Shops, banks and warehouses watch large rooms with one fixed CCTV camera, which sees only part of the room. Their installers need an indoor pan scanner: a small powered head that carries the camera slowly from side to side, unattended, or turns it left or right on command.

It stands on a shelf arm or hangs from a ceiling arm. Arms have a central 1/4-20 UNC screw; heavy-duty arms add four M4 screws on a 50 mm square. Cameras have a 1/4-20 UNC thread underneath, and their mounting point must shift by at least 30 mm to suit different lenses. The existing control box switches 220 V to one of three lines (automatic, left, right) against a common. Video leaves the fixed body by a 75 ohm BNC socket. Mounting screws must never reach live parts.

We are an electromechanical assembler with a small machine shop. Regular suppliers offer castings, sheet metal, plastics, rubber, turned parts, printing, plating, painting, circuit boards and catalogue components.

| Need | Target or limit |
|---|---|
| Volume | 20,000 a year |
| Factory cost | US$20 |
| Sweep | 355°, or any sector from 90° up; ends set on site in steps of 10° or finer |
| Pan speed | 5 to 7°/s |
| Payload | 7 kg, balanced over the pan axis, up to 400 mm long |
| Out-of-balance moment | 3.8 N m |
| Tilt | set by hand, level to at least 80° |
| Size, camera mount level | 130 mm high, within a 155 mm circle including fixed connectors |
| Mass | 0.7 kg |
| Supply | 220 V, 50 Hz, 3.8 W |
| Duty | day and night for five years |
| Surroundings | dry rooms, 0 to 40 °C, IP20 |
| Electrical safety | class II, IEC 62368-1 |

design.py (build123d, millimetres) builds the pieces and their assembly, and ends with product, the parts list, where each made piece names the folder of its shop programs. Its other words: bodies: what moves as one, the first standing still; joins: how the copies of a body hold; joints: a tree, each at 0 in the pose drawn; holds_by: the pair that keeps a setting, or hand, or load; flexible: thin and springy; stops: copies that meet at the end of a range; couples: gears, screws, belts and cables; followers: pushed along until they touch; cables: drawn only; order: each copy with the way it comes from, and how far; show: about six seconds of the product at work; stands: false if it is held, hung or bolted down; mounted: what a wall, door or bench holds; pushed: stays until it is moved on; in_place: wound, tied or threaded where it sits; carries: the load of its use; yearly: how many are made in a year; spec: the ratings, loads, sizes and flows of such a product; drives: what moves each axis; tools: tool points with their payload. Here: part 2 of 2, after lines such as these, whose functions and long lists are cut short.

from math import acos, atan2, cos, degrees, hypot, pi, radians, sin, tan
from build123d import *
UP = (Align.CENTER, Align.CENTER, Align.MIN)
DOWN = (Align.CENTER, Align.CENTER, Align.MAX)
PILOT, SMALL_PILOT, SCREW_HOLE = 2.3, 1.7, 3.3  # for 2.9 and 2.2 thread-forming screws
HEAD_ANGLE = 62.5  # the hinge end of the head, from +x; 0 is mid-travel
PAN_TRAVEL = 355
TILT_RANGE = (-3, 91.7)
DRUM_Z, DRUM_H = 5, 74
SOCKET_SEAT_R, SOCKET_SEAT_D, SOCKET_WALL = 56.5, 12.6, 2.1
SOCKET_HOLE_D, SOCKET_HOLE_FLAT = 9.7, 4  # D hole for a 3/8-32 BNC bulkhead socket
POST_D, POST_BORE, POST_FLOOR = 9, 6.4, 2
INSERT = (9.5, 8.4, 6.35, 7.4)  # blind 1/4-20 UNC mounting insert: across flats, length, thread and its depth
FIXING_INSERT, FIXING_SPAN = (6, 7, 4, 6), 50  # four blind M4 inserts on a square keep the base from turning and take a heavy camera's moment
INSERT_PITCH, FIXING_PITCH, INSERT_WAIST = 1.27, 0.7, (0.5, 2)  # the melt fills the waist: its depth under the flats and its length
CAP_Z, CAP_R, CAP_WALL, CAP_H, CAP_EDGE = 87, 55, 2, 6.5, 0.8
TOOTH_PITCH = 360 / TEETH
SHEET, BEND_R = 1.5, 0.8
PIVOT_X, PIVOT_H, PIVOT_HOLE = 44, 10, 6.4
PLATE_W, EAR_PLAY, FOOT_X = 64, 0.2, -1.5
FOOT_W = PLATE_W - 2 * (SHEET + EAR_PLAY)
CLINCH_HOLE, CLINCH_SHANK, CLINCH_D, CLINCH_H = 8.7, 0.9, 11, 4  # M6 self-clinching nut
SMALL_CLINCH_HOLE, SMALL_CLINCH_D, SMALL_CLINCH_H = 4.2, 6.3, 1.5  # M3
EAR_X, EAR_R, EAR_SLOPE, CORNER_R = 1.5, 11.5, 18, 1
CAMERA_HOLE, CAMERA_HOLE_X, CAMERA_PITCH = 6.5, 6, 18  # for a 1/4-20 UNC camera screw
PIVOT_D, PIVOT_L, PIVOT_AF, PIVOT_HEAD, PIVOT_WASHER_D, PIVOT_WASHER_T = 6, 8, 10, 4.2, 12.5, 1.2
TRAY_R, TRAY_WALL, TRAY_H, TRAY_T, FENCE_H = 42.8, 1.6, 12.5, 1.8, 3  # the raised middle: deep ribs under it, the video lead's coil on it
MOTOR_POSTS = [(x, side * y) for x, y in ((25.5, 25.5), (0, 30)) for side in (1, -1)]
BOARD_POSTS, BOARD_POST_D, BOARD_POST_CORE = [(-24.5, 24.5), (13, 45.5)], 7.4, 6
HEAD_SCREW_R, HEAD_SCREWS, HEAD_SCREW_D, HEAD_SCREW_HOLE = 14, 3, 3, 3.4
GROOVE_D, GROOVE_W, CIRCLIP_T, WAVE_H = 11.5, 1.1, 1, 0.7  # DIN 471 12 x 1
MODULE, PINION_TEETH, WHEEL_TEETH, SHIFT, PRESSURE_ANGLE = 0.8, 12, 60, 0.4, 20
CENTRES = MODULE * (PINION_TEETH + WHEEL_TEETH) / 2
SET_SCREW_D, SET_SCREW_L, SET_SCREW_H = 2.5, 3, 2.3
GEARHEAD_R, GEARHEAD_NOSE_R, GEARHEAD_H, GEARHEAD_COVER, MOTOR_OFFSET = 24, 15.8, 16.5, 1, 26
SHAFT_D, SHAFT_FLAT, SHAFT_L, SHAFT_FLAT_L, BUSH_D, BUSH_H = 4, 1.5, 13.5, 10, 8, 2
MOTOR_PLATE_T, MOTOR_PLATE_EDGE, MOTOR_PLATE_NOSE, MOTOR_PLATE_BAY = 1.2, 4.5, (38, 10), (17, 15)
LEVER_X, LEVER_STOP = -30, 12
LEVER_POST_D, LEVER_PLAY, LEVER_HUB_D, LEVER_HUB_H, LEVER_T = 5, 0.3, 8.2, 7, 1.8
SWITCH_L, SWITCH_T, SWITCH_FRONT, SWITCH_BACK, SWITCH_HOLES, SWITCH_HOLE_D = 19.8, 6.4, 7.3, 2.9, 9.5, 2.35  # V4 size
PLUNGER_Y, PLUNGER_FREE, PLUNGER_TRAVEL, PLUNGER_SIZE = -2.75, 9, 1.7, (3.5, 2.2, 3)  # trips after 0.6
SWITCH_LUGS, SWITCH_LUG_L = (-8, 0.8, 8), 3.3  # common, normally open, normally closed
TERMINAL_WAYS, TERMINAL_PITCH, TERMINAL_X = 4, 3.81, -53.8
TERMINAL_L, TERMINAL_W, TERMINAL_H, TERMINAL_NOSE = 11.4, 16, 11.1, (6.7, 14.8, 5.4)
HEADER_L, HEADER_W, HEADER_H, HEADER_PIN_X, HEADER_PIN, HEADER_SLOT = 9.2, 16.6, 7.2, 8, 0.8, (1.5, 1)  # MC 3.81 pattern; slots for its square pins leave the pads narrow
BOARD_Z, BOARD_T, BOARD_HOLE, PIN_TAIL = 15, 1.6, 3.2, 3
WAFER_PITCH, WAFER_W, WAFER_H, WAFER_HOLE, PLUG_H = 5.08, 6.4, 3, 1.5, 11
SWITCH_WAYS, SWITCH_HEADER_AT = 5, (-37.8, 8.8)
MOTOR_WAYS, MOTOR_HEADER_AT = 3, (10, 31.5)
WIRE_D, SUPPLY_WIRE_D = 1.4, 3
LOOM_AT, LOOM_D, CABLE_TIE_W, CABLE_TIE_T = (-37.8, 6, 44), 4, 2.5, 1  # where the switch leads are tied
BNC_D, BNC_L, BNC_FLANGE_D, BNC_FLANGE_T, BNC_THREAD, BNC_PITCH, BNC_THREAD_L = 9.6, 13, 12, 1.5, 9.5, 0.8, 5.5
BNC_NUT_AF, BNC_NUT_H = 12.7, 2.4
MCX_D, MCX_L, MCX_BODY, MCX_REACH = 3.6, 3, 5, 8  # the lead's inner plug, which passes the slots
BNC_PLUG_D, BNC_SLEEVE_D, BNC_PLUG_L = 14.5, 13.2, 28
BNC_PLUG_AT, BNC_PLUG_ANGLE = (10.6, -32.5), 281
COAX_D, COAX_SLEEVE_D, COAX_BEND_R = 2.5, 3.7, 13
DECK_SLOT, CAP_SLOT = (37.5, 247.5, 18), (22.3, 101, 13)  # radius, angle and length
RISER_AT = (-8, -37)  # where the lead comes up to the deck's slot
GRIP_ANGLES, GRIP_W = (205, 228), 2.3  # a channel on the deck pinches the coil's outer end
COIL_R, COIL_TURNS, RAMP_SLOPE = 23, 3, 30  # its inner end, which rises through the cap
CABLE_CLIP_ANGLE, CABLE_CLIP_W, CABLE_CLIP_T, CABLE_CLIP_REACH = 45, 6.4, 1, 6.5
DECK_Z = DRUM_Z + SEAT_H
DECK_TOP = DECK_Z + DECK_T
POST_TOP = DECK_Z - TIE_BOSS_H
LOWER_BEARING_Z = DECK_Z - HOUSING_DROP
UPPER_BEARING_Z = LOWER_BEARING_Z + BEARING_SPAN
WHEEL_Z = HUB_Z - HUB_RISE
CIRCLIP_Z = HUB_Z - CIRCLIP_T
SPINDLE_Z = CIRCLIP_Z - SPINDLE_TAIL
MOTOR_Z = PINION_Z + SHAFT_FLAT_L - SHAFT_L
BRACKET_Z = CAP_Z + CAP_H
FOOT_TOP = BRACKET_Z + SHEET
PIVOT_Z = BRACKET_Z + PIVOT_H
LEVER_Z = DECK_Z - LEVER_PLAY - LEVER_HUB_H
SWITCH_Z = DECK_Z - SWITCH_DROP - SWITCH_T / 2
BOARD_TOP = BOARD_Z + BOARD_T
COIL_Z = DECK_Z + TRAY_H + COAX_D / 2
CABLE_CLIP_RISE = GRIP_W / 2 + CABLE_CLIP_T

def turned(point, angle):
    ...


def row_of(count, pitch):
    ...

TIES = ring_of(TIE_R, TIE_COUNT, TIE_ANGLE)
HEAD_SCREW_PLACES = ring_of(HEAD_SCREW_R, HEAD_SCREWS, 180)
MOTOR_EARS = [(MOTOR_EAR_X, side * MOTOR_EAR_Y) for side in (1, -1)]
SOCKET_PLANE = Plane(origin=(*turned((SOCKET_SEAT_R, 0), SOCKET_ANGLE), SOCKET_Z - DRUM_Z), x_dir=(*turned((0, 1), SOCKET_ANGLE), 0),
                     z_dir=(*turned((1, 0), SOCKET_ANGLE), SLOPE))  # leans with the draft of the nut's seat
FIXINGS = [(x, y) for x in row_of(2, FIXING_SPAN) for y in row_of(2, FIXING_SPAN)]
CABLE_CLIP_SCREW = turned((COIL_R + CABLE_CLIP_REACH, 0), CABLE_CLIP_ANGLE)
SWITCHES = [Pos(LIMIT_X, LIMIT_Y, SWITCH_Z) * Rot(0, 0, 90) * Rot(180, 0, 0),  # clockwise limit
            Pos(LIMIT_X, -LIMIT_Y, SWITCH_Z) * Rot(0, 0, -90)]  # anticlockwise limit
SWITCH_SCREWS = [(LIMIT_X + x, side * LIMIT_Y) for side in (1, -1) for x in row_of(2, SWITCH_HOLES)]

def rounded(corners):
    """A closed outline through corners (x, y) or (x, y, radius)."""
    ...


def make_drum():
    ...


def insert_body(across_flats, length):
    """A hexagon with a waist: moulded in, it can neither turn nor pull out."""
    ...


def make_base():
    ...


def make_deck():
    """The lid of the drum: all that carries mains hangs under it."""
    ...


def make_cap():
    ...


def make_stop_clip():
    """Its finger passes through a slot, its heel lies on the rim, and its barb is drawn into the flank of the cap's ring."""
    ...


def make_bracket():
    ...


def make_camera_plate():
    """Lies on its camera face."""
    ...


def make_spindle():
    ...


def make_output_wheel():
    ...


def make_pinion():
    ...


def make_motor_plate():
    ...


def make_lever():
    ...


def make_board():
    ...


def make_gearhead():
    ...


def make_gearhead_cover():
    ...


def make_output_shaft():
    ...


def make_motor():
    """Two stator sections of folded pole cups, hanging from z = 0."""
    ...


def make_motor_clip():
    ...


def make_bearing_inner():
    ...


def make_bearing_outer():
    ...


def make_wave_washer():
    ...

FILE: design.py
def make_circlip():
    with BuildPart() as circlip:
        with BuildSketch():
            with Locations((0, 0.4)):
                Circle(7.1)
            with Locations((-2.2, -7.2), (2.2, -7.2)):
                Circle(1.8)
                Circle(0.85, mode=Mode.SUBTRACT)
            Circle(GROOVE_D / 2, mode=Mode.SUBTRACT)
            with Locations((0, -7)):
                Rectangle(1.2, 6, mode=Mode.SUBTRACT)
        extrude(amount=CIRCLIP_T)
    return circlip.part


def make_switch():
    with BuildPart() as switch:
        with Locations((-SWITCH_FRONT, 0)):
            Box(SWITCH_FRONT + SWITCH_BACK, SWITCH_L, SWITCH_T, align=(Align.MIN, Align.CENTER, Align.CENTER))
        fillet(switch.edges().filter_by(Axis.Z), 0.6)
        with Locations(*[(SWITCH_BACK, y) for y in SWITCH_LUGS]):
            Box(SWITCH_LUG_L, 0.5, 2.2, align=(Align.MIN, Align.CENTER, Align.CENTER))
        with Locations(*[(0, y) for y in row_of(2, SWITCH_HOLES)]):
            Hole(SWITCH_HOLE_D / 2)
        with Locations((-PLUNGER_FREE, PLUNGER_Y)):
            Box(PLUNGER_SIZE[0] + PLUNGER_TRAVEL, PLUNGER_SIZE[1] + 0.1, PLUNGER_SIZE[2] + 0.1, align=(Align.MIN, Align.CENTER, Align.CENTER), mode=Mode.SUBTRACT)
    return switch.part


def make_plunger():
    with BuildPart() as plunger:
        with Locations((-PLUNGER_FREE, PLUNGER_Y)):
            Box(*PLUNGER_SIZE, align=(Align.MIN, Align.CENTER, Align.CENTER))
        fillet(plunger.edges().filter_by(Axis.Z).group_by(Axis.X)[0], 0.4)
    return plunger.part


def make_insert(across_flats, length, thread, depth):
    with BuildPart() as insert:
        add(insert_body(across_flats, length))
        Cylinder(thread / 2, depth, align=UP, mode=Mode.SUBTRACT)
    return insert.part


def cross_recess(top, span):
    with Locations((0, 0, top)):
        with BuildPart(mode=Mode.PRIVATE) as recess:
            with BuildSketch():
                Rectangle(span, span / 5)
                Rectangle(span / 5, span)
            extrude(amount=-span / 2)
            Cone(span / 6, span / 2, span / 2, align=DOWN, mode=Mode.INTERSECT)
        add(recess.part, mode=Mode.SUBTRACT)


def make_pan_screw(diameter, length, head_d, head_h, pointed=True, flange_d=0):
    tip = 0.8 * diameter if pointed else 0.12 * diameter
    with BuildPart() as screw:
        with BuildSketch(Plane.XZ):
            add(rounded([(0, -length), (diameter / 2 - tip / (2 if pointed else 1), -length), (diameter / 2, tip - length), (diameter / 2, 0),
                         (head_d / 2, 0), (head_d / 2, head_h, head_h / 2), (0, head_h)]))
        revolve(axis=Axis.Z)
        if flange_d:
            Cylinder(flange_d / 2, 0.6, align=UP)
        cross_recess(head_h, head_d * 0.55)
    return screw.part


def make_set_screw():
    with BuildPart() as screw:
        Cylinder(SET_SCREW_D / 2, SET_SCREW_L, align=DOWN)
        chamfer(screw.edges().sort_by(Axis.Z)[0], 0.3)
        with BuildSketch():
            RegularPolygon(0.65, 6, major_radius=False)
        extrude(amount=-1.2, mode=Mode.SUBTRACT)
    return screw.part


def hexagon(across_flats, z, height):
    """A hexagon head or nut with chamfered corners."""
    r = across_flats / 2
    with BuildPart(mode=Mode.PRIVATE) as part:
        with BuildSketch(Plane.XY.offset(z)):
            RegularPolygon(r, 6, major_radius=False)
        extrude(amount=height)
        with BuildSketch(Plane.XZ):
            add(rounded([(0, z), (r * 0.99, z), (r * 1.19, z + r * 0.115), (r * 1.19, z + height - r * 0.115), (r * 0.99, z + height), (0, z + height)]))
        revolve(axis=Axis.Z, mode=Mode.INTERSECT)
    return part.part


def make_nut(across_flats, height, thread):
    with BuildPart() as nut:
        add(hexagon(across_flats, 0, height))
        Hole(thread / 2)
    return nut.part


def make_clinch_nut(thread, hole, diameter, height):
    with BuildPart() as nut:
        Cylinder(diameter / 2, height, align=UP)
        Cylinder(hole / 2, CLINCH_SHANK, align=DOWN)
        Hole(thread / 2)
    return nut.part


def make_pivot_screw():
    top = PIVOT_WASHER_T + PIVOT_HEAD
    with BuildPart() as screw:
        Cylinder(PIVOT_WASHER_D / 2, PIVOT_WASHER_T, align=UP)
        fillet(screw.edges().sort_by(Axis.Z)[-1], 0.4)
        Cylinder(PIVOT_D / 2, PIVOT_L, align=DOWN)
        chamfer(screw.edges().sort_by(Axis.Z)[0], 0.6)
        add(hexagon(PIVOT_AF, PIVOT_WASHER_T, PIVOT_HEAD))
        with Locations((0, 0, top)):
            Cone(3.6, 4.1, 0.5, align=DOWN, mode=Mode.SUBTRACT)
        cross_recess(top - 0.5, 6.4)
    return screw.part


def make_cable_clip():
    """A P-clip, screwed shut: the lead runs along y, and the screw stands at the origin."""
    t, r = CABLE_CLIP_T, CABLE_CLIP_W / 2
    with BuildPart() as clip:
        with BuildSketch():
            Circle(r)
            Rectangle(CABLE_CLIP_REACH, CABLE_CLIP_W, align=(Align.MAX, Align.CENTER))
            Circle(SCREW_HOLE / 2, mode=Mode.SUBTRACT)
        extrude(amount=2 * t)
        with Locations(Pos(-CABLE_CLIP_REACH, 0, CABLE_CLIP_RISE) * Rot(90, 0, 0)):
            Cylinder(CABLE_CLIP_RISE, CABLE_CLIP_W)
            Cylinder(GRIP_W / 2, CABLE_CLIP_W, mode=Mode.SUBTRACT)
    return clip.part


def make_cable_tie():
    with BuildPart() as tie:
        with BuildSketch():
            Circle(LOOM_D / 2 + CABLE_TIE_T)
            with Locations((-LOOM_D / 2 - 2.2, 0)):
                RectangleRounded(4, 4.4, 0.5)
            Circle(LOOM_D / 2, mode=Mode.SUBTRACT)
        extrude(amount=CABLE_TIE_W / 2, both=True)
    return tie.part


def make_bnc_socket():
    with BuildPart() as socket:
        Cylinder(BNC_THREAD / 2, BNC_THREAD_L, align=DOWN)
        with Locations((0, SOCKET_HOLE_FLAT - 0.1)):
            Box(BNC_THREAD, 2, BNC_THREAD_L, align=(Align.CENTER, Align.MIN, Align.MAX), mode=Mode.SUBTRACT)
        Cylinder(BNC_FLANGE_D / 2, BNC_FLANGE_T, align=UP)
        Cylinder(BNC_D / 2, BNC_L, align=UP)
        chamfer(socket.edges().sort_by(Axis.Z)[-1], 0.2)
        with Locations((0, 0, BNC_L - 4.2)):
            Cylinder(1, BNC_D + 1.6, rotation=(0, 90, 0))
        with BuildSketch(Plane.XY.offset(BNC_L)):
            Circle(4.15)
        extrude(amount=-8.4, mode=Mode.SUBTRACT)
        Cylinder(2.35, BNC_L - 3.2, align=UP)
        with Locations((0, 0, BNC_L)):
            Cylinder(0.7, 8, align=DOWN, mode=Mode.SUBTRACT)
        with Locations((0, 0, -BNC_THREAD_L)):
            Cylinder(MCX_D / 2 - 0.015, MCX_L + 0.2, align=UP, mode=Mode.SUBTRACT)
    return socket.part


def make_video_plug():
    """A right-angle MCX plug: its shoulder is at z = 0, and the lead leaves along y."""
    with BuildPart() as plug:
        Box(MCX_BODY, MCX_BODY, MCX_BODY, align=DOWN)
        fillet(plug.edges().filter_by(Axis.Z), 1)
        Cylinder(MCX_D / 2, MCX_L, align=UP)
        chamfer(plug.edges().sort_by(Axis.Z)[-1], 0.3)
        with Locations((0, 0, -MCX_BODY / 2)):
            Cylinder(COAX_D / 2 + 0.35, MCX_REACH, rotation=(-90, 0, 0), align=UP)
    return plug.part


def make_bnc_plug():
    """Its mouth is at z = 0."""
    sleeve, knurl = BNC_SLEEVE_D / 2, BNC_PLUG_D / 2
    with BuildPart() as plug:
        with BuildSketch(Plane.XZ):
            add(rounded([(0, -2.2), (0.65, -3), (0.65, -7), (2.4, -7), (2.4, -1.6), (3.4, -1.6), (3.4, -1), (4.1, -1), (4.1, -8.5), (5, -8.5), (5, 0), (sleeve, 0, 0.5), (sleeve, -1.8),
                         (sleeve - 0.6, -2.2), (sleeve - 0.6, -8), (knurl, -8.8), (knurl, -14), (knurl - 0.8, -14.8), (4.4, -14.8), (4.4, -19), (2.4, -19.5), (2.4, -BNC_PLUG_L), (0, -BNC_PLUG_L)]))
        revolve(axis=Axis.Z)
        with BuildSketch(Plane.XY.offset(-8)):
            with PolarLocations(knurl + 0.1, 30, 6):
                Rectangle(0.7, 0.7, rotation=45)
        extrude(amount=-7, mode=Mode.SUBTRACT)
        for angle in (35, 215):  # bayonet slots
            with BuildSketch(Plane.YZ.rotated((0, 0, angle)).offset(4.3)):
                with Locations((1.3, -4.6)):
                    SlotOverall(6, 2.3, rotation=-35)
            extrude(amount=3, mode=Mode.SUBTRACT)
            with Locations(Rot(0, 0, angle) * Pos(5, -0.4)):
                Box(1.4, 2.3, 4, align=DOWN, mode=Mode.SUBTRACT)
    return plug.part


def make_terminal_plug():
    """Its shoulder is at x = 0, its underside at z = 0."""
    ways = row_of(TERMINAL_WAYS, TERMINAL_PITCH)
    with BuildPart() as plug:
        Box(TERMINAL_L, TERMINAL_W, TERMINAL_H, align=(Align.MAX, Align.CENTER, Align.MIN))
        chamfer(plug.edges().filter_by(Axis.Y).group_by(Axis.Z)[-1].sort_by(Axis.X)[0], 0.6)
        with Locations((0, 0, HEADER_H / 2)):
            Box(*TERMINAL_NOSE, align=(Align.MIN, Align.CENTER, Align.CENTER))
        with Locations(*[(3.4 - TERMINAL_L, y, TERMINAL_H) for y in ways]):
            Hole(1.45, 2.6)
            Box(0.5, 2.6, 3.3, rotation=(0, 0, 30), align=DOWN, mode=Mode.SUBTRACT)
        with Locations(*[(-TERMINAL_L, y, HEADER_H / 2) for y in ways]):
            Box(4, 3.1, 4, align=(Align.MIN, Align.CENTER, Align.CENTER), mode=Mode.SUBTRACT)
    return plug.part


def make_terminal_header():
    with BuildPart() as header:
        Box(HEADER_L, HEADER_W, HEADER_H, align=(Align.MIN, Align.CENTER, Align.MIN))
        with Locations((0, 0, HEADER_H / 2)):
            Box(TERMINAL_NOSE[0] + 0.2, TERMINAL_NOSE[1] - 0.04, TERMINAL_NOSE[2] - 0.04, align=(Align.MIN, Align.CENTER, Align.CENTER), mode=Mode.SUBTRACT)
        with Locations(*[(HEADER_PIN_X, y) for y in row_of(TERMINAL_WAYS, TERMINAL_PITCH)]):
            Box(HEADER_PIN, HEADER_PIN, PIN_TAIL, align=DOWN)
    return header.part


def make_wafer(ways):
    """A friction-lock pin header; its back wall keys the plug."""
    with BuildPart() as wafer:
        Box(WAFER_W, ways * WAFER_PITCH, WAFER_H, align=UP)
        with Locations((WAFER_W / 2, 0)):
            Box(1, (ways - 1) * WAFER_PITCH, PLUG_H, align=(Align.MIN, Align.CENTER, Align.MIN))
        with Locations(*[(0, y) for y in row_of(ways, WAFER_PITCH)]):
            Cylinder(0.6, PLUG_H, align=UP)
            Cylinder(0.6, PIN_TAIL, align=DOWN)
    return wafer.part


def make_lead_plug(ways):
    with BuildPart() as plug:
        Box(WAFER_W, ways * WAFER_PITCH, PLUG_H, align=UP)
        with Locations(*[(WAFER_W / 2, y) for y in row_of(2, ways * WAFER_PITCH - 1.6)]):
            Box(1, 1.6, PLUG_H, align=(Align.MIN, Align.CENTER, Align.MIN))
        with Locations(*[(0, y) for y in row_of(ways, WAFER_PITCH)]):
            Cylinder(0.59, PLUG_H - WAFER_H + 0.5, align=UP, mode=Mode.SUBTRACT)
        with Locations(*[(0, y, PLUG_H) for y in row_of(ways, WAFER_PITCH)]):
            Box(3.4, 3.4, 1.5, align=DOWN, mode=Mode.SUBTRACT)
    return plug.part


def make_sleeve(corners):
    with BuildPart() as sleeve:
        with BuildLine() as way:
            FilletPolyline(corners, radius=COAX_BEND_R)
        with BuildSketch(Plane(corners[0], z_dir=corners[1] - corners[0])):
            Circle(COAX_SLEEVE_D / 2)
            Circle(COAX_D / 2, mode=Mode.SUBTRACT)
        sweep(path=way.wire())
    return sleeve.part


# ---------------------------------------------------------------- places

def spot(place, *point):
    return (place * Pos(*point)).position


HEAD = Rot(0, 0, HEAD_ANGLE)
FLIP = Rot(180, 0, 0)
GEARMOTOR = Pos(CENTRES, 0, MOTOR_Z)
MOTOR = GEARMOTOR * Pos(-MOTOR_OFFSET, 0, -GEARHEAD_H)
RATIO = WHEEL_TEETH / PINION_TEETH
OUTPUT = GEARMOTOR * Rot(0, 0, 180 / PINION_TEETH - RATIO * HEAD_ANGLE)
SOCKET = Pos(0, 0, DRUM_Z) * SOCKET_PLANE.location
PIVOTS = [HEAD * Pos(PIVOT_X, 0, PIVOT_Z) * Rot(side * 90, 0, 0) for side in (1, -1)]
BNC_PLUG = Pos(*BNC_PLUG_AT, FOOT_TOP + BNC_PLUG_D / 2) * Rot(0, 0, BNC_PLUG_ANGLE) * Rot(0, 90, 0)
TERMINAL = Pos(TERMINAL_X, 0, BOARD_TOP)
PINION = OUTPUT * Pos(0, 0, SHAFT_L - SHAFT_FLAT_L)
SET_SCREW = PINION * Pos(SHAFT_FLAT + SET_SCREW_L, 0, SET_SCREW_H) * Rot(0, 90, 0)
VIDEO_PLUG = SOCKET * Pos(0, 0, -BNC_THREAD_L)
CABLE_CLIP = HEAD * Pos(*CABLE_CLIP_SCREW, FOOT_TOP) * Rot(0, 0, CABLE_CLIP_ANGLE)
RISER = [*(spot(VIDEO_PLUG, 0, MCX_REACH + rise, -MCX_BODY / 2) for rise in (0, 10)), (-26, -24, 48), *((*RISER_AT, z) for z in (58, DECK_Z))]  # clear of the motor and of all mains wires
CLIP_ANGLES = [HEAD_ANGLE + side * TOOTH_PITCH / 2 for side in (1, -1)]

if __name__ == "__main__":
    inner_ring, outer_ring, switch, plunger = make_bearing_inner(), make_bearing_outer(), make_switch(), make_plunger()
    stop_clip, pivot_screw, fixing_insert = make_stop_clip(), make_pivot_screw(), make_insert(*FIXING_INSERT)
    pivot_nut, motor_nut = make_clinch_nut(PIVOT_D, CLINCH_HOLE, CLINCH_D, CLINCH_H), make_clinch_nut(HEAD_SCREW_D, SMALL_CLINCH_HOLE, SMALL_CLINCH_D, SMALL_CLINCH_H)
    case_screw, switch_screw = make_pan_screw(2.9, 9.5, 5.5, 2.4), make_pan_screw(2.2, 12, 4.2, 1.8)
    bracket_screw, motor_screw = (make_pan_screw(HEAD_SCREW_D, length, 5.6, 2.4, pointed=False) for length in (6, 5))
    assembly = Compound(children=[
        Pos(0, 0, DRUM_Z) * make_drum(),  # Drum-1
        make_base(),  # Base-1
        make_insert(*INSERT),  # Mounting insert-1
        *[Pos(*p) * fixing_insert for p in FIXINGS],  # Fixing insert
        Pos(0, 0, DECK_Z) * make_deck(),  # Deck-1
        *[Pos(0, 0, z) * outer_ring for z in (LOWER_BEARING_Z, UPPER_BEARING_Z)],  # Bearing outer ring
        *[Pos(0, 0, z) * inner_ring for z in (LOWER_BEARING_Z, UPPER_BEARING_Z)],  # Bearing inner ring
        HEAD * Pos(0, 0, SPINDLE_Z) * make_spindle(),  # Spindle-1
        HEAD * Pos(0, 0, WHEEL_Z) * make_output_wheel(),  # Output wheel-1
        Pos(0, 0, LOWER_BEARING_Z - WAVE_H) * make_wave_washer(),  # Wave washer-1
        HEAD * Pos(0, 0, CIRCLIP_Z) * make_circlip(),  # Circlip-1
        Pos(0, 0, MOTOR_Z) * make_motor_plate(),  # Motor plate-1
        GEARMOTOR * make_gearhead(),  # Gearhead-1
        GEARMOTOR * make_gearhead_cover(),  # Gearhead cover-1
        MOTOR * make_motor(),  # Motor-1
        MOTOR * make_motor_clip(),  # Motor clip-1
        OUTPUT * make_output_shaft(),  # Output shaft-1
        PINION * make_pinion(),  # Pinion-1
        SET_SCREW * make_set_screw(),  # Set screw-1
        Pos(LEVER_X, 0, LEVER_Z) * make_lever(),  # Reversing lever-1
        Pos(LEVER_X, 0, LEVER_Z - LEVER_PLAY / 2) * FLIP * make_pan_screw(2.2, 6.5, 4.2, 2, flange_d=6.5),  # Lever screw-1
        *[place * switch for place in SWITCHES],  # Microswitch
        *[place * plunger for place in SWITCHES],  # Switch plunger
        *[Pos(*p, SWITCH_Z - SWITCH_T / 2) * FLIP * switch_screw for p in SWITCH_SCREWS],  # Switch screw
        HEAD * Pos(0, 0, CAP_Z) * make_cap(),  # Cap-1
        *[Rot(0, 0, angle) * Pos(0, 0, CAP_Z) * stop_clip for angle in CLIP_ANGLES],  # Stop clip
        HEAD * Pos(0, 0, BRACKET_Z) * make_bracket(),  # Bracket-1
        HEAD * Pos(0, 0, PIVOT_Z + EAR_R) * FLIP * make_camera_plate(),  # Camera plate-1
        *[place * Pos(0, 0, PLATE_W / 2) * pivot_screw for place in PIVOTS],  # Pivot screw
        *[place * Pos(0, 0, FOOT_W / 2 - SHEET) * FLIP * pivot_nut for place in PIVOTS],  # Pivot nut
        *[HEAD * Pos(*p, FOOT_TOP) * bracket_screw for p in HEAD_SCREW_PLACES],  # Bracket screw
        *[GEARMOTOR * Pos(*p, MOTOR_PLATE_T) * motor_nut for p in MOTOR_EARS],  # Motor nut
        *[GEARMOTOR * Pos(*p, -GEARHEAD_COVER) * FLIP * motor_screw for p in MOTOR_EARS],  # Motor screw
        *[Pos(*p, MOTOR_Z) * FLIP * case_screw for p in MOTOR_POSTS],  # Plate screw
        *[Pos(*p, DECK_TOP) * case_screw for p in TIES],  # Deck screw
        *[Pos(*p, POST_TOP - POST_FLOOR) * FLIP * case_screw for p in TIES],  # Base screw
        *[Pos(*p, BOARD_Z) * FLIP * case_screw for p in BOARD_POSTS],  # Board screw
        Pos(0, 0, BOARD_Z) * make_board(),  # Terminal board-1
        TERMINAL * make_terminal_header(),  # Terminal header-1
        TERMINAL * make_terminal_plug(),  # Terminal plug-1
        Pos(*SWITCH_HEADER_AT, BOARD_TOP) * make_wafer(SWITCH_WAYS),  # Switch header-1
        Pos(*SWITCH_HEADER_AT, BOARD_TOP + WAFER_H) * make_lead_plug(SWITCH_WAYS),  # Switch plug-1
        Pos(*MOTOR_HEADER_AT, BOARD_TOP) * make_wafer(MOTOR_WAYS),  # Motor header-1
        Pos(*MOTOR_HEADER_AT, BOARD_TOP + WAFER_H) * make_lead_plug(MOTOR_WAYS),  # Motor plug-1
        SOCKET * make_bnc_socket(),  # BNC socket-1
        SOCKET * Pos(0, 0, -SOCKET_WALL - BNC_NUT_H) * Rot(0, 0, 30) * make_nut(BNC_NUT_AF, BNC_NUT_H, BNC_THREAD),  # Socket nut-1
        VIDEO_PLUG * make_video_plug(),  # Video plug-1
        make_sleeve(RISER),  # Lead sleeve-1
        CABLE_CLIP * make_cable_clip(),  # Cable clip-1
        CABLE_CLIP * Pos(0, 0, 2 * CABLE_CLIP_T) * case_screw,  # Clip screw-1
        Pos(*LOOM_AT) * make_cable_tie(),  # Cable tie-1
        BNC_PLUG * make_bnc_plug(),  # BNC plug-1
    ])

GREY, BEIGE, BLACK = "#a8a9aa plastic", "#b4b1a2 paint", "#151515 plastic"
GEARMOTOR_NAME = "reversible synchronous gear motor 220 V 50 Hz 2.7 W, 250 rpm, 10 mN m, 50.3:1, impedance protected"
SWITCH_NAME = "microswitch V4 changeover 250 V 5 A, 1.5 N pin plunger, 10 million operations"


def thread(male, d, pitch, start, end):
    return {"male": male, "d": d, "pitch": pitch, "from": list(start), "to": list(end)}


def copies(name, count):
    return [f"{name}-{i + 1}" for i in range(count)]


def put(names, way, travel):
    return {"put": [names] if isinstance(names, str) else names, "from": list(way), "travel": travel}


def run(body, corners, radius):
    """Straight runs between corners, joined by bends: points and directions on one body."""
    points = [Vector(c) for c in corners]
    ways = [(b - a).normalized() for a, b in zip(points, points[1:])]
    through = [(body, points[0], ways[0])]
    for point, before, after in zip(points[1:], ways, ways[1:]):
        reach = radius * tan(radians(before.get_angle(after)) / 2)
        middle = (after - before).normalized() * (hypot(reach, radius) - radius)
        through += [(body, point + step, way) for step, way in ((before * -reach, before), (middle, (before + after).normalized()), (after * reach, after))]
    return [*through, (body, points[-1], ways[-1])]


def lead(d, colour, through):
    return {"d": d, "finish": colour + " plastic", "through": [[b, [round(v, 2) for v in p], [round(v, 3) for v in way]] for b, p, way in through]}


def cable(d, colour, corners):
    """A wire in the drum, with bends of a little over three diameters."""
    return lead(d, colour, run("drum", corners, 3.1 * d))


def clockwise(body, radius, angle, z, inward=0, rise=0):
    """A point of the video lead on its way round the axis; inward and rise are its slopes."""
    return body, Vector(*turned((radius, 0), angle), z), Vector(*turned((-inward, -1), angle), rise).normalized()


def video_lead():
    """The riser, the deck's grip, the coil, the ramp through the cap, the clip, and the loop that lies between the plates."""
    outer_r, slot = TRAY_R - TRAY_WALL - GRIP_W / 2, HEAD_ANGLE + CAP_SLOT[1]
    riser = run("drum", RISER, COAX_BEND_R)
    x, y, z = riser[-1][1]
    grip = [clockwise("drum", outer_r, angle, COIL_Z) for angle in reversed(GRIP_ANGLES)]
    over = run("drum", [(x, y, z), (x, y, COIL_Z), grip[0][1] - grip[0][2] * 4], COAX_BEND_R)[2:-1]
    sweep, steps, gap = GRIP_ANGLES[0] + 360 * COIL_TURNS - slot - 50, 8 * COIL_TURNS, 1.1 * COAX_D * COIL_TURNS
    spare, coil = outer_r - COIL_R - gap, []
    for i in range(1, steps + 1):
        left = 1 - i / steps
        radius = COIL_R + gap * left + spare * left ** 4
        coil.append(clockwise("head" if left < 0.5 else "drum", radius, GRIP_ANGLES[0] - sweep * i / steps, COIL_Z, (gap + 4 * spare * left ** 3) / (radians(sweep) * radius)))
    level = FOOT_TOP + CABLE_CLIP_RISE
    ramp = [clockwise("head", COIL_R, slot, BRACKET_Z + 0.3, rise=tan(radians(RAMP_SLOPE)))]  # clears the collar's upper edge
    loop = run("head", [spot(CABLE_CLIP, -CABLE_CLIP_REACH, 4, CABLE_CLIP_RISE), spot(CABLE_CLIP, -CABLE_CLIP_REACH, -15, CABLE_CLIP_RISE), spot(HEAD, 20, -5, level),
                        spot(HEAD, -2, 0, level), (0.5, -31.5, FOOT_TOP + 1.4), (-11.5, -26.5, FOOT_TOP + 13.6), (-17, 19, FOOT_TOP + 9),
                        spot(BNC_PLUG, 0, 0, -BNC_PLUG_L - 28), spot(BNC_PLUG, 0, 0, -BNC_PLUG_L)], 3.1 * COAX_D)
    return lead(COAX_D, "#48474a", riser + over + grip + coil + ramp + loop)


def switch_wire(way, colour, side, lug, lane):
    """From a way of the switch plug through the tie, under a limit switch and round to one of its lugs."""
    x, y = SWITCH_HEADER_AT[0], SWITCH_HEADER_AT[1] + row_of(SWITCH_WAYS, WAFER_PITCH)[way]
    tie_x, tie_y = (a + b for a, b in zip(LOOM_AT, turned(((LOOM_D - WIRE_D) / 2, 0), lane)))
    end = spot(SWITCHES[side < 0], SWITCH_BACK + SWITCH_LUG_L - 0.3, SWITCH_LUGS[lug], 0)
    bow = end.Y + side * 4.6
    return cable(WIRE_D, colour, [(x, y, PLUG_TOP), (x, y, PLUG_TOP + 4), (tie_x, tie_y, LOOM_AT[2] - 4), (tie_x, tie_y, LOOM_AT[2] + 5),
                                  (end.X, bow, SWITCH_Z - 8), (end.X, bow, SWITCH_Z), end])


def motor_wire(way, colour):
    x, y, level = MOTOR_HEADER_AT[0], MOTOR_HEADER_AT[1] + row_of(MOTOR_WAYS, WAFER_PITCH)[way], 29.5 - 2 * way
    return cable(WIRE_D, colour, [(x, y, PLUG_TOP), (x, y, 39), (-3, y, 39), (-3, y, level), (-3, 16.6, level)])


def supply_wire(way, colour, route):
    y, z = row_of(TERMINAL_WAYS, TERMINAL_PITCH)[way], BOARD_TOP + HEADER_H / 2
    return cable(SUPPLY_WIRE_D, colour, [(TERMINAL_X - TERMINAL_L + 0.5, y, z), *route])


Z, BELOW = (0, 0, 1), (0, 0, -1)
PLUG_TOP = BOARD_TOP + WAFER_H + PLUG_H - 1.5
TILT_AXIS = (*turned((0, 1), HEAD_ANGLE), 0)
PIVOT_WAYS = [(*turned((0, -side), HEAD_ANGLE), 0) for side in (1, -1)]
SOCKET_WAY = SOCKET_PLANE.z_dir
CAMERA_POINT = spot(HEAD, CAMERA_HOLE_X, 0, PIVOT_Z + EAR_R)
PAN_RANGE = [-PAN_TRAVEL / 2 - HEAD_ANGLE, PAN_TRAVEL / 2 - HEAD_ANGLE]
LEVER_RANGE = [-LEVER_STOP, LEVER_STOP]
INSERTS = ["Mounting insert-1", *copies("Fixing insert", len(FIXINGS))]
LIMITS = {"clockwise limit": 1, "anticlockwise limit": -1}

product = {
    "name": "Indoor CCTV pan scanner",
    "yearly": 20000,
    "pieces": {
        "Drum": {"folder": "drum", "material": "ABS V0", "finish": GREY},
        "Base": {"folder": "base", "material": "ABS V0", "finish": "#77787a plastic"},
        "Deck": {"folder": "deck", "material": "ABS V0", "finish": BLACK},
        "Cap": {"folder": "cap", "material": "ABS V0", "finish": GREY},
        "Stop clip": {"folder": "stop_clip", "material": "acetal (POM)", "finish": "#505052 plastic"},
        "Bracket": {"folder": "bracket", "material": "steel HC340LA", "finish": BEIGE},
        "Camera plate": {"folder": "camera_plate", "material": "steel HC340LA", "finish": BEIGE},
        "Spindle": {"folder": "spindle", "material": "aluminium 6061-T6", "finish": "aluminium"},
        "Output wheel": {"folder": "output_wheel", "material": "acetal (POM)", "finish": "#f0eee6 plastic"},
        "Pinion": {"folder": "pinion", "material": "brass C360", "finish": "brass"},
        "Motor plate": {"folder": "motor_plate", "material": "aluminium 5052-H32", "finish": "aluminium"},
        "Reversing lever": {"folder": "lever", "material": "acetal (POM)", "finish": "#2a2a2c plastic"},
        "Terminal board": {"folder": "board", "material": "FR4", "finish": "green plastic"},
        "Motor": {"bought": GEARMOTOR_NAME, "material": "steel", "finish": "zinc steel", "grams": 80},
        "Motor clip": {"bought": GEARMOTOR_NAME, "material": "spring steel", "finish": "stainless steel", "grams": 3},
        "Gearhead": {"bought": GEARMOTOR_NAME, "material": "PA6-GF30", "finish": BLACK, "grams": 36},
        "Gearhead cover": {"bought": GEARMOTOR_NAME, "material": "steel", "finish": "zinc steel", "grams": 18},
        "Output shaft": {"bought": GEARMOTOR_NAME, "material": "steel", "finish": "steel", "grams": 3},
        "Bearing outer ring": {"bought": "BEARING 6901", "grams": 7},
        "Bearing inner ring": {"bought": "BEARING 6901", "grams": 4},
        "Wave washer": {"bought": "wave washer 12.2 x 17 x 0.25, 1.5 free", "material": "spring steel", "finish": "blackened steel", "grams": 0.3},
        "Circlip": {"bought": "circlip DIN 471 12 x 1", "material": "spring steel", "finish": "blackened steel", "flexible": True},
        "Set screw": {"bought": "ISO4026 M2.5x3"},
        "Microswitch": {"bought": SWITCH_NAME, "material": "PBT-GF30 V0", "finish": "#303032 plastic", "grams": 1.6},
        "Switch plunger": {"bought": SWITCH_NAME, "material": "acetal (POM)", "finish": "#c0281e plastic", "grams": 0.1},
        "Lever screw": {"bought": "flange-head screw for plastics 2.2 x 6.5", "material": "steel", "finish": "zinc steel", "threads": [thread(True, 2.2, -1, (0, 0, 0), (0, 0, -6.5))]},
        "Switch screw": {"bought": "TAPPING 2.2x12"},
        **{name: {"bought": "TAPPING 2.9x9.5"} for name in ("Plate screw", "Base screw", "Board screw", "Clip screw")},

        "Deck screw": {"bought": "TAPPING 2.9x9.5", "finish": "blackened steel"},
        "Bracket screw": {"bought": "ISO7045 M3x6"},
        "Motor screw": {"bought": "ISO7045 M3x5"},
        "Motor nut": {"bought": "CLINCH M3"},
        "Pivot screw": {"bought": "hexagon screw M6 x 8, class 8.8, with cross recess and captive conical spring washer", "material": "steel", "finish": "chrome",
                        "threads": [thread(True, PIVOT_D, 1, (0, 0, 0), (0, 0, -PIVOT_L))]},
        "Pivot nut": {"bought": "CLINCH M6"},
        "Mounting insert": {"bought": "blind hexagon moulding insert 1/4-20 UNC", "material": "brass", "finish": "brass",
                            "threads": [thread(False, INSERT[2], INSERT_PITCH, (0, 0, 0), (0, 0, INSERT[3]))]},
        "Fixing insert": {"bought": "blind hexagon moulding insert M4", "material": "brass", "finish": "brass",
                          "threads": [thread(False, FIXING_INSERT[2], FIXING_PITCH, (0, 0, 0), (0, 0, FIXING_INSERT[3]))]},
        "Terminal header": {"bought": "right-angle terminal header 3.81, 4 ways, 300 V 8 A", "material": "PA6 V0", "finish": "#3f6b55 plastic", "grams": 1.3},
        "Terminal plug": {"bought": "plug-in screw terminal 3.81, 4 ways, 300 V 8 A", "material": "PA6 V0", "finish": "#3f6b55 plastic", "grams": 3},
        "Switch header": {"bought": "keyed pin header 5.08, 5 ways, 250 V 5 A", "material": "PA6 V0", "finish": "white plastic", "grams": 1.5},
        "Switch plug": {"bought": "keyed crimp plug 5.08, 5 ways, 250 V 5 A", "material": "PA6 V0", "finish": "white plastic", "grams": 2},
        "Motor header": {"bought": "keyed pin header 5.08, 3 ways, 250 V 5 A", "material": "PA6 V0", "finish": "white plastic", "grams": 0.9},
        "Motor plug": {"bought": "keyed crimp plug 5.08, 3 ways, 250 V 5 A", "material": "PA6 V0", "finish": "white plastic", "grams": 1.2},
        "BNC socket": {"bought": "BNC bulkhead socket 75 ohm, 3/8-32, with an MCX jack behind", "material": "brass", "finish": "chrome", "grams": 6,
                       "threads": [thread(True, BNC_THREAD, BNC_PITCH, (0, 0, 0), (0, 0, -BNC_THREAD_L))]},
        "Socket nut": {"bought": "panel nut 3/8-32", "material": "brass", "finish": "chrome", "threads": [thread(False, BNC_THREAD, BNC_PITCH, (0, 0, 0), (0, 0, BNC_NUT_H))]},
        "Cable clip": {"bought": "nylon P-clip for 2.5 cable", "material": "PA6", "finish": BLACK},
        "Lead sleeve": {"bought": "silicone insulating sleeve 2.5 x 0.6, 4 kV", "material": "silicone", "finish": "black rubber"},
        "Cable tie": {"bought": "cable tie 2.5", "material": "PA6", "finish": "white plastic"},
        "Video plug": {"bought": "right-angle MCX crimp plug 75 ohm for 2.5 coax", "material": "brass", "finish": "brass"},
        "BNC plug": {"bought": "BNC crimp plug 75 ohm for 2.5 coax", "material": "brass", "finish": "chrome", "grams": 10},
    },
    "bodies": {
        "drum": ["Drum-1", "Base-1", "Deck-1"],
        "head": ["Spindle-1", "Output wheel-1", "Wave washer-1", "Circlip-1", "Cap-1", "Bracket-1", "BNC plug-1", "Cable clip-1", "Clip screw-1",
                 *copies("Bearing inner ring", 2), *copies("Stop clip", 2), *copies("Bracket screw", 3), *copies("Pivot screw", 2), *copies("Pivot nut", 2)],
        "camera plate": ["Camera plate-1"],
        "pinion": ["Output shaft-1", "Pinion-1", "Set screw-1"],
        "lever": ["Reversing lever-1"],
        **{name: [f"Switch plunger-{i}"] for i, name in enumerate(LIMITS, 1)},
    },
    "joins": [
        *[[ring, "Deck-1", "press"] for ring in copies("Bearing outer ring", 2)],
        ["Bearing inner ring-2", "Spindle-1", "press"], ["Output wheel-1", "Spindle-1", "press"], ["Circlip-1", "Spindle-1", "snap"], ["Video plug-1", "BNC socket-1", "press"],
        *[["Base-1", insert, "overmould"] for insert in INSERTS],
        *[[nut, "Motor plate-1", "press"] for nut in copies("Motor nut", 2)],
        *[[clip, "Cap-1", "snap"] for clip in copies("Stop clip", 2)],
        *[[f"{name} header-1", "Terminal board-1", "solder"] for name in ("Terminal", "Switch", "Motor")],
        *[[f"{name} plug-1", f"{name} header-1", "press"] for name in ("Terminal", "Switch", "Motor")],
        *[[nut, "Bracket-1", "press"] for nut in copies("Pivot nut", 2)],
        ["BNC plug-1", "Bracket-1", "rests"],  # parked on its lead until a camera takes it
    ],
    "joints": [
        {"name": "pan", "type": "hinge", "on": "drum", "moves": "head", "at": [0, 0, UPPER_BEARING_Z], "axis": Z, "range": PAN_RANGE},
        {"name": "tilt", "type": "hinge", "on": "head", "moves": "camera plate", "at": spot(HEAD, PIVOT_X, 0, PIVOT_Z), "axis": TILT_AXIS, "range": TILT_RANGE,
         "holds_by": ["Bracket-1", "Camera plate-1"]},  # two M6 of class 8.8 at 7 kN, friction 0.15 at r 5: 10.5 N m between the ears alone
        {"name": "pinion", "type": "hinge", "on": "drum", "moves": "pinion", "at": [CENTRES, 0, MOTOR_Z], "axis": Z},
        {"name": "lever", "type": "hinge", "on": "drum", "moves": "lever", "at": [LEVER_X, 0, SWITCH_Z], "axis": Z, "range": LEVER_RANGE},
        *[{"name": name, "type": "slide", "on": "drum", "moves": name, "at": spot(place, -PLUNGER_FREE, PLUNGER_Y, 0), "axis": (0, side, 0), "range": [0, PLUNGER_TRAVEL]}
          for place, (name, side) in zip(SWITCHES, LIMITS.items())],
    ],
    "stops": [*[{"joint": "tilt", "at": end, "between": ["Camera plate-1", "Bracket-1"]} for end in TILT_RANGE],
              *[{"joint": "lever", "at": end, "between": ["Reversing lever-1", "Deck-1"]} for end in LEVER_RANGE]],  # they bear the motor's stall, not a hand that forces the head
    "couples": [{"follows": "pinion", "drive": "pan", "ratio": -RATIO, "between": ["Pinion-1", "Output wheel-1"]}],
    "followers": [{"joint": "lever", "between": ["Reversing lever-1", *copies("Stop clip", 2), "Cap-1"], "pushed": True},
                  *[{"joint": name, "between": [f"Switch plunger-{i}", "Reversing lever-1"], "toward": -1} for i, name in enumerate(LIMITS, 1)]],
    # 250 rpm / 50.3 / 5 = 5.96 deg/s. Rated: the gearhead's 59 N side load on the pinion. Peak: 10 mN m x 50.3 x 0.7 x 5 x 0.9.
    "drives": [{"joint": "pan", "by": ["Gearhead-1", "Output shaft-1"], "rated": 1.2, "peak": 1.58, "speed": 5.96, "brake": False}],
    "tools": [{"on": "Camera plate-1", "at": CAMERA_POINT, "payload_kg": 7}],  # balanced over the spindle
    "carries": [{"on": ["Camera plate-1"], "newtons": 69}],
    "stands": False, "mounted": ["Base-1"],
    # Supply: one rail, 220 V AC 50 Hz, 15 mA for the motor and 7 mA for the relay, from the control box, whose switch is also the stop. F1, T100mA, lies in the common.
    # Terminal: 1 automatic (red), 2 left, 3 right, 4 common (black). Its screws alone hold the wires; the installer clamps the cable beside the unit.
    # Pan motor: no driver; the fed winding sets the direction, C1 feeds the other. Cable: three leads from the motor plug.
    # Limit switches, in the manual and the automatic feeds alike: ways 1 (left) and 2 (right) of the switch plug go to their commons,
    # ways 3 and 4 from their closed contacts to the windings, and way 5 from the clockwise switch's open contact to the relay's coil.
    # Reversal: relay K1 on the board (30 million operations, at a five-hundredth of its rated current) takes the automatic feed to right.
    # The clockwise limit pulls it in; it then feeds left, and holds from the anticlockwise winding until the anticlockwise limit cuts that.
    # No brake, encoder or fan. All mains wires are short, are plugged before the drive goes into the drum, and none goes to the base.
    # No earth: mains stays under the deck. Plastic or 6 of air parts it from all metal that can be touched; plastic or 3 of air parts that from the gearmotor.
    # Video: a ready-made lead of flexible 75 ohm coax with a stranded core, in a sleeve of 0.6 wall under the deck. It is not twisted: 540 of it lie on the deck
    # as a loose coil, which winds from 2.7 to 3.6 turns over the sweep and is never bent under R 18. The deck's channel and the P-clip hold its ends.
    "cables": [
        supply_wire(0, "#b02a1e", [(-72, 3, 20), (-76.5, 24, 20), (-76, 70, 16), (-88, 135, 4)]),
        supply_wire(3, "#141414", [(-70, 12, 20), (-73, 32, 18), (-73, 70, 13), (-84, 135, 2)]),
        switch_wire(0, "white", -1, 0, 234), switch_wire(1, "yellow", 1, 0, 162), switch_wire(2, "orange", -1, 2, 306),
        switch_wire(3, "purple", 1, 2, 18), switch_wire(4, "red", 1, 1, 90),
        motor_wire(0, "orange"), motor_wire(1, "purple"), motor_wire(2, "black"),
        video_lead(),
    ],
    "order": [
        {"put": ["Drum-1"]},
        put("BNC socket-1", SOCKET_WAY, 20), put("Socket nut-1", -SOCKET_WAY, 14),
        {"group": "drive", "steps": [
            {"put": ["Deck-1"]},
            # A tube through the empty lower seat backs the upper inner ring while the spindle is pressed in; the lower bearing then slides on, pressed by its outer ring.
            put(["Bearing outer ring-2", "Bearing inner ring-2"], Z, 15), put("Spindle-1", Z, 35), put(["Bearing outer ring-1", "Bearing inner ring-1"], BELOW, 60),
            put("Reversing lever-1", BELOW, 75), put("Lever screw-1", BELOW, 60),
            *[put([f"Microswitch-{i}", f"Switch plunger-{i}"], BELOW, 60) for i in (1, 2)], put(copies("Switch screw", 4), BELOW, 65),
            put("Wave washer-1", BELOW, 60), put("Output wheel-1", BELOW, 60), put("Circlip-1", BELOW, 50),
            {"group": "gearmotor", "steps": [
                {"put": ["Gearhead-1", "Gearhead cover-1", "Motor-1", "Motor clip-1", "Output shaft-1"]},
                {"group": "plate", "steps": [{"put": ["Motor plate-1"]}, put(copies("Motor nut", 2), Z, 10)]},
                put("@plate", Z, 20), put(copies("Motor screw", 2), BELOW, 45), put("Pinion-1", Z, 15), put("Set screw-1", spot(SET_SCREW, *Z) - spot(SET_SCREW, 0, 0, 0), 60)]},
            put("@gearmotor", BELOW, 60), put(copies("Plate screw", 4), BELOW, 55),
            {"group": "board", "steps": [{"put": ["Terminal board-1"]}, put(["Terminal header-1", "Switch header-1", "Motor header-1"], Z, 15)]},
            put("@board", BELOW, 30), put(copies("Board screw", 2), BELOW, 20),
            {"put": ["Switch plug-1"], "path": [(0, 0, 10), (-30, 0, 0)]}, {"put": ["Motor plug-1"], "path": [(0, 0, 10), (40, 0, 0)]},
            {"put": ["Cable tie-1"], "in_place": "tied"}]},
        {"put": ["@drive"], "path": [(0, 0, 9.5), (2, 0, 0), (0, 0, 65)]},  # set over by 2 while the terminal's header passes the narrow top
        put(copies("Deck screw", 4), Z, 35),
        # The video lead goes through bracket, cap and deck with its small plug first; pressed into the deck's channel, it is coiled by three turns of the lifted cap.
        put("Cap-1", Z, 20), *[put(f"Stop clip-{i}", (*turned((1, 0), angle), 0), 15) for i, angle in enumerate(CLIP_ANGLES, 1)],
        {"group": "bracket", "steps": [{"put": ["Bracket-1"]}, *[put(f"Pivot nut-{i}", way, 12) for i, way in enumerate(reversed(PIVOT_WAYS), 1)]]},
        put("@bracket", Z, 10), put(copies("Bracket screw", 3), Z, 30), put("Cable clip-1", Z, 25), put("Clip screw-1", Z, 30), put("BNC plug-1", Z, 25),
        {"put": ["Lead sleeve-1"], "in_place": "threaded"}, {"put": ["Video plug-1"], "path": [SOCKET_WAY * -MCX_L * 1.5, (0, 0, -35)]},
        {"group": "base", "steps": [{"put": INSERTS}, put("Base-1", Z, 15)]},
        put("@base", BELOW, 55), put(copies("Base screw", 4), BELOW, 65),
        put("Camera plate-1", Z, 30), *[put(f"Pivot screw-{i}", way, 20) for i, way in enumerate(PIVOT_WAYS, 1)],
        put("Terminal plug-1", (-1, 0, 0), 15),
    ],
    "show": [{"move": {"tilt": 35}, "seconds": 0.8}, {"move": {"pan": PAN_RANGE[1] - 10}, "seconds": 0.9, "steady": True},
             {"move": {"pan": PAN_RANGE[1]}, "seconds": 0.7, "steady": True}, {"move": {"pan": PAN_RANGE[0] + 10}, "seconds": 2.3, "steady": True},
             {"move": {"pan": PAN_RANGE[0]}, "seconds": 0.7, "steady": True}, {"move": {"pan": -HEAD_ANGLE, "tilt": 90}, "seconds": 1.2}],
    "spec": {"grams": 500, "volts": 220, "watts": 3.8, "ip": 20,
             "mates": [["Mounting insert-1", "1/4-20"], ["Base-1", f"holes {FIXING_SPAN}"], ["Camera plate-1", f"holes {CAMERA_PITCH}"]],
             "loads": [{"on": "Bracket-1", "newtons": 69, "way": BELOW, "at": spot(HEAD, PIVOT_X + EAR_R, 0, PIVOT_Z)}],  # the payload on the upright plate: 3.8 N m
             "work": [{"drive": "pinion", "by": "motor", "out": "pan", "travel": PAN_TRAVEL, "newtons": 1200, "rated": 350}]},
}
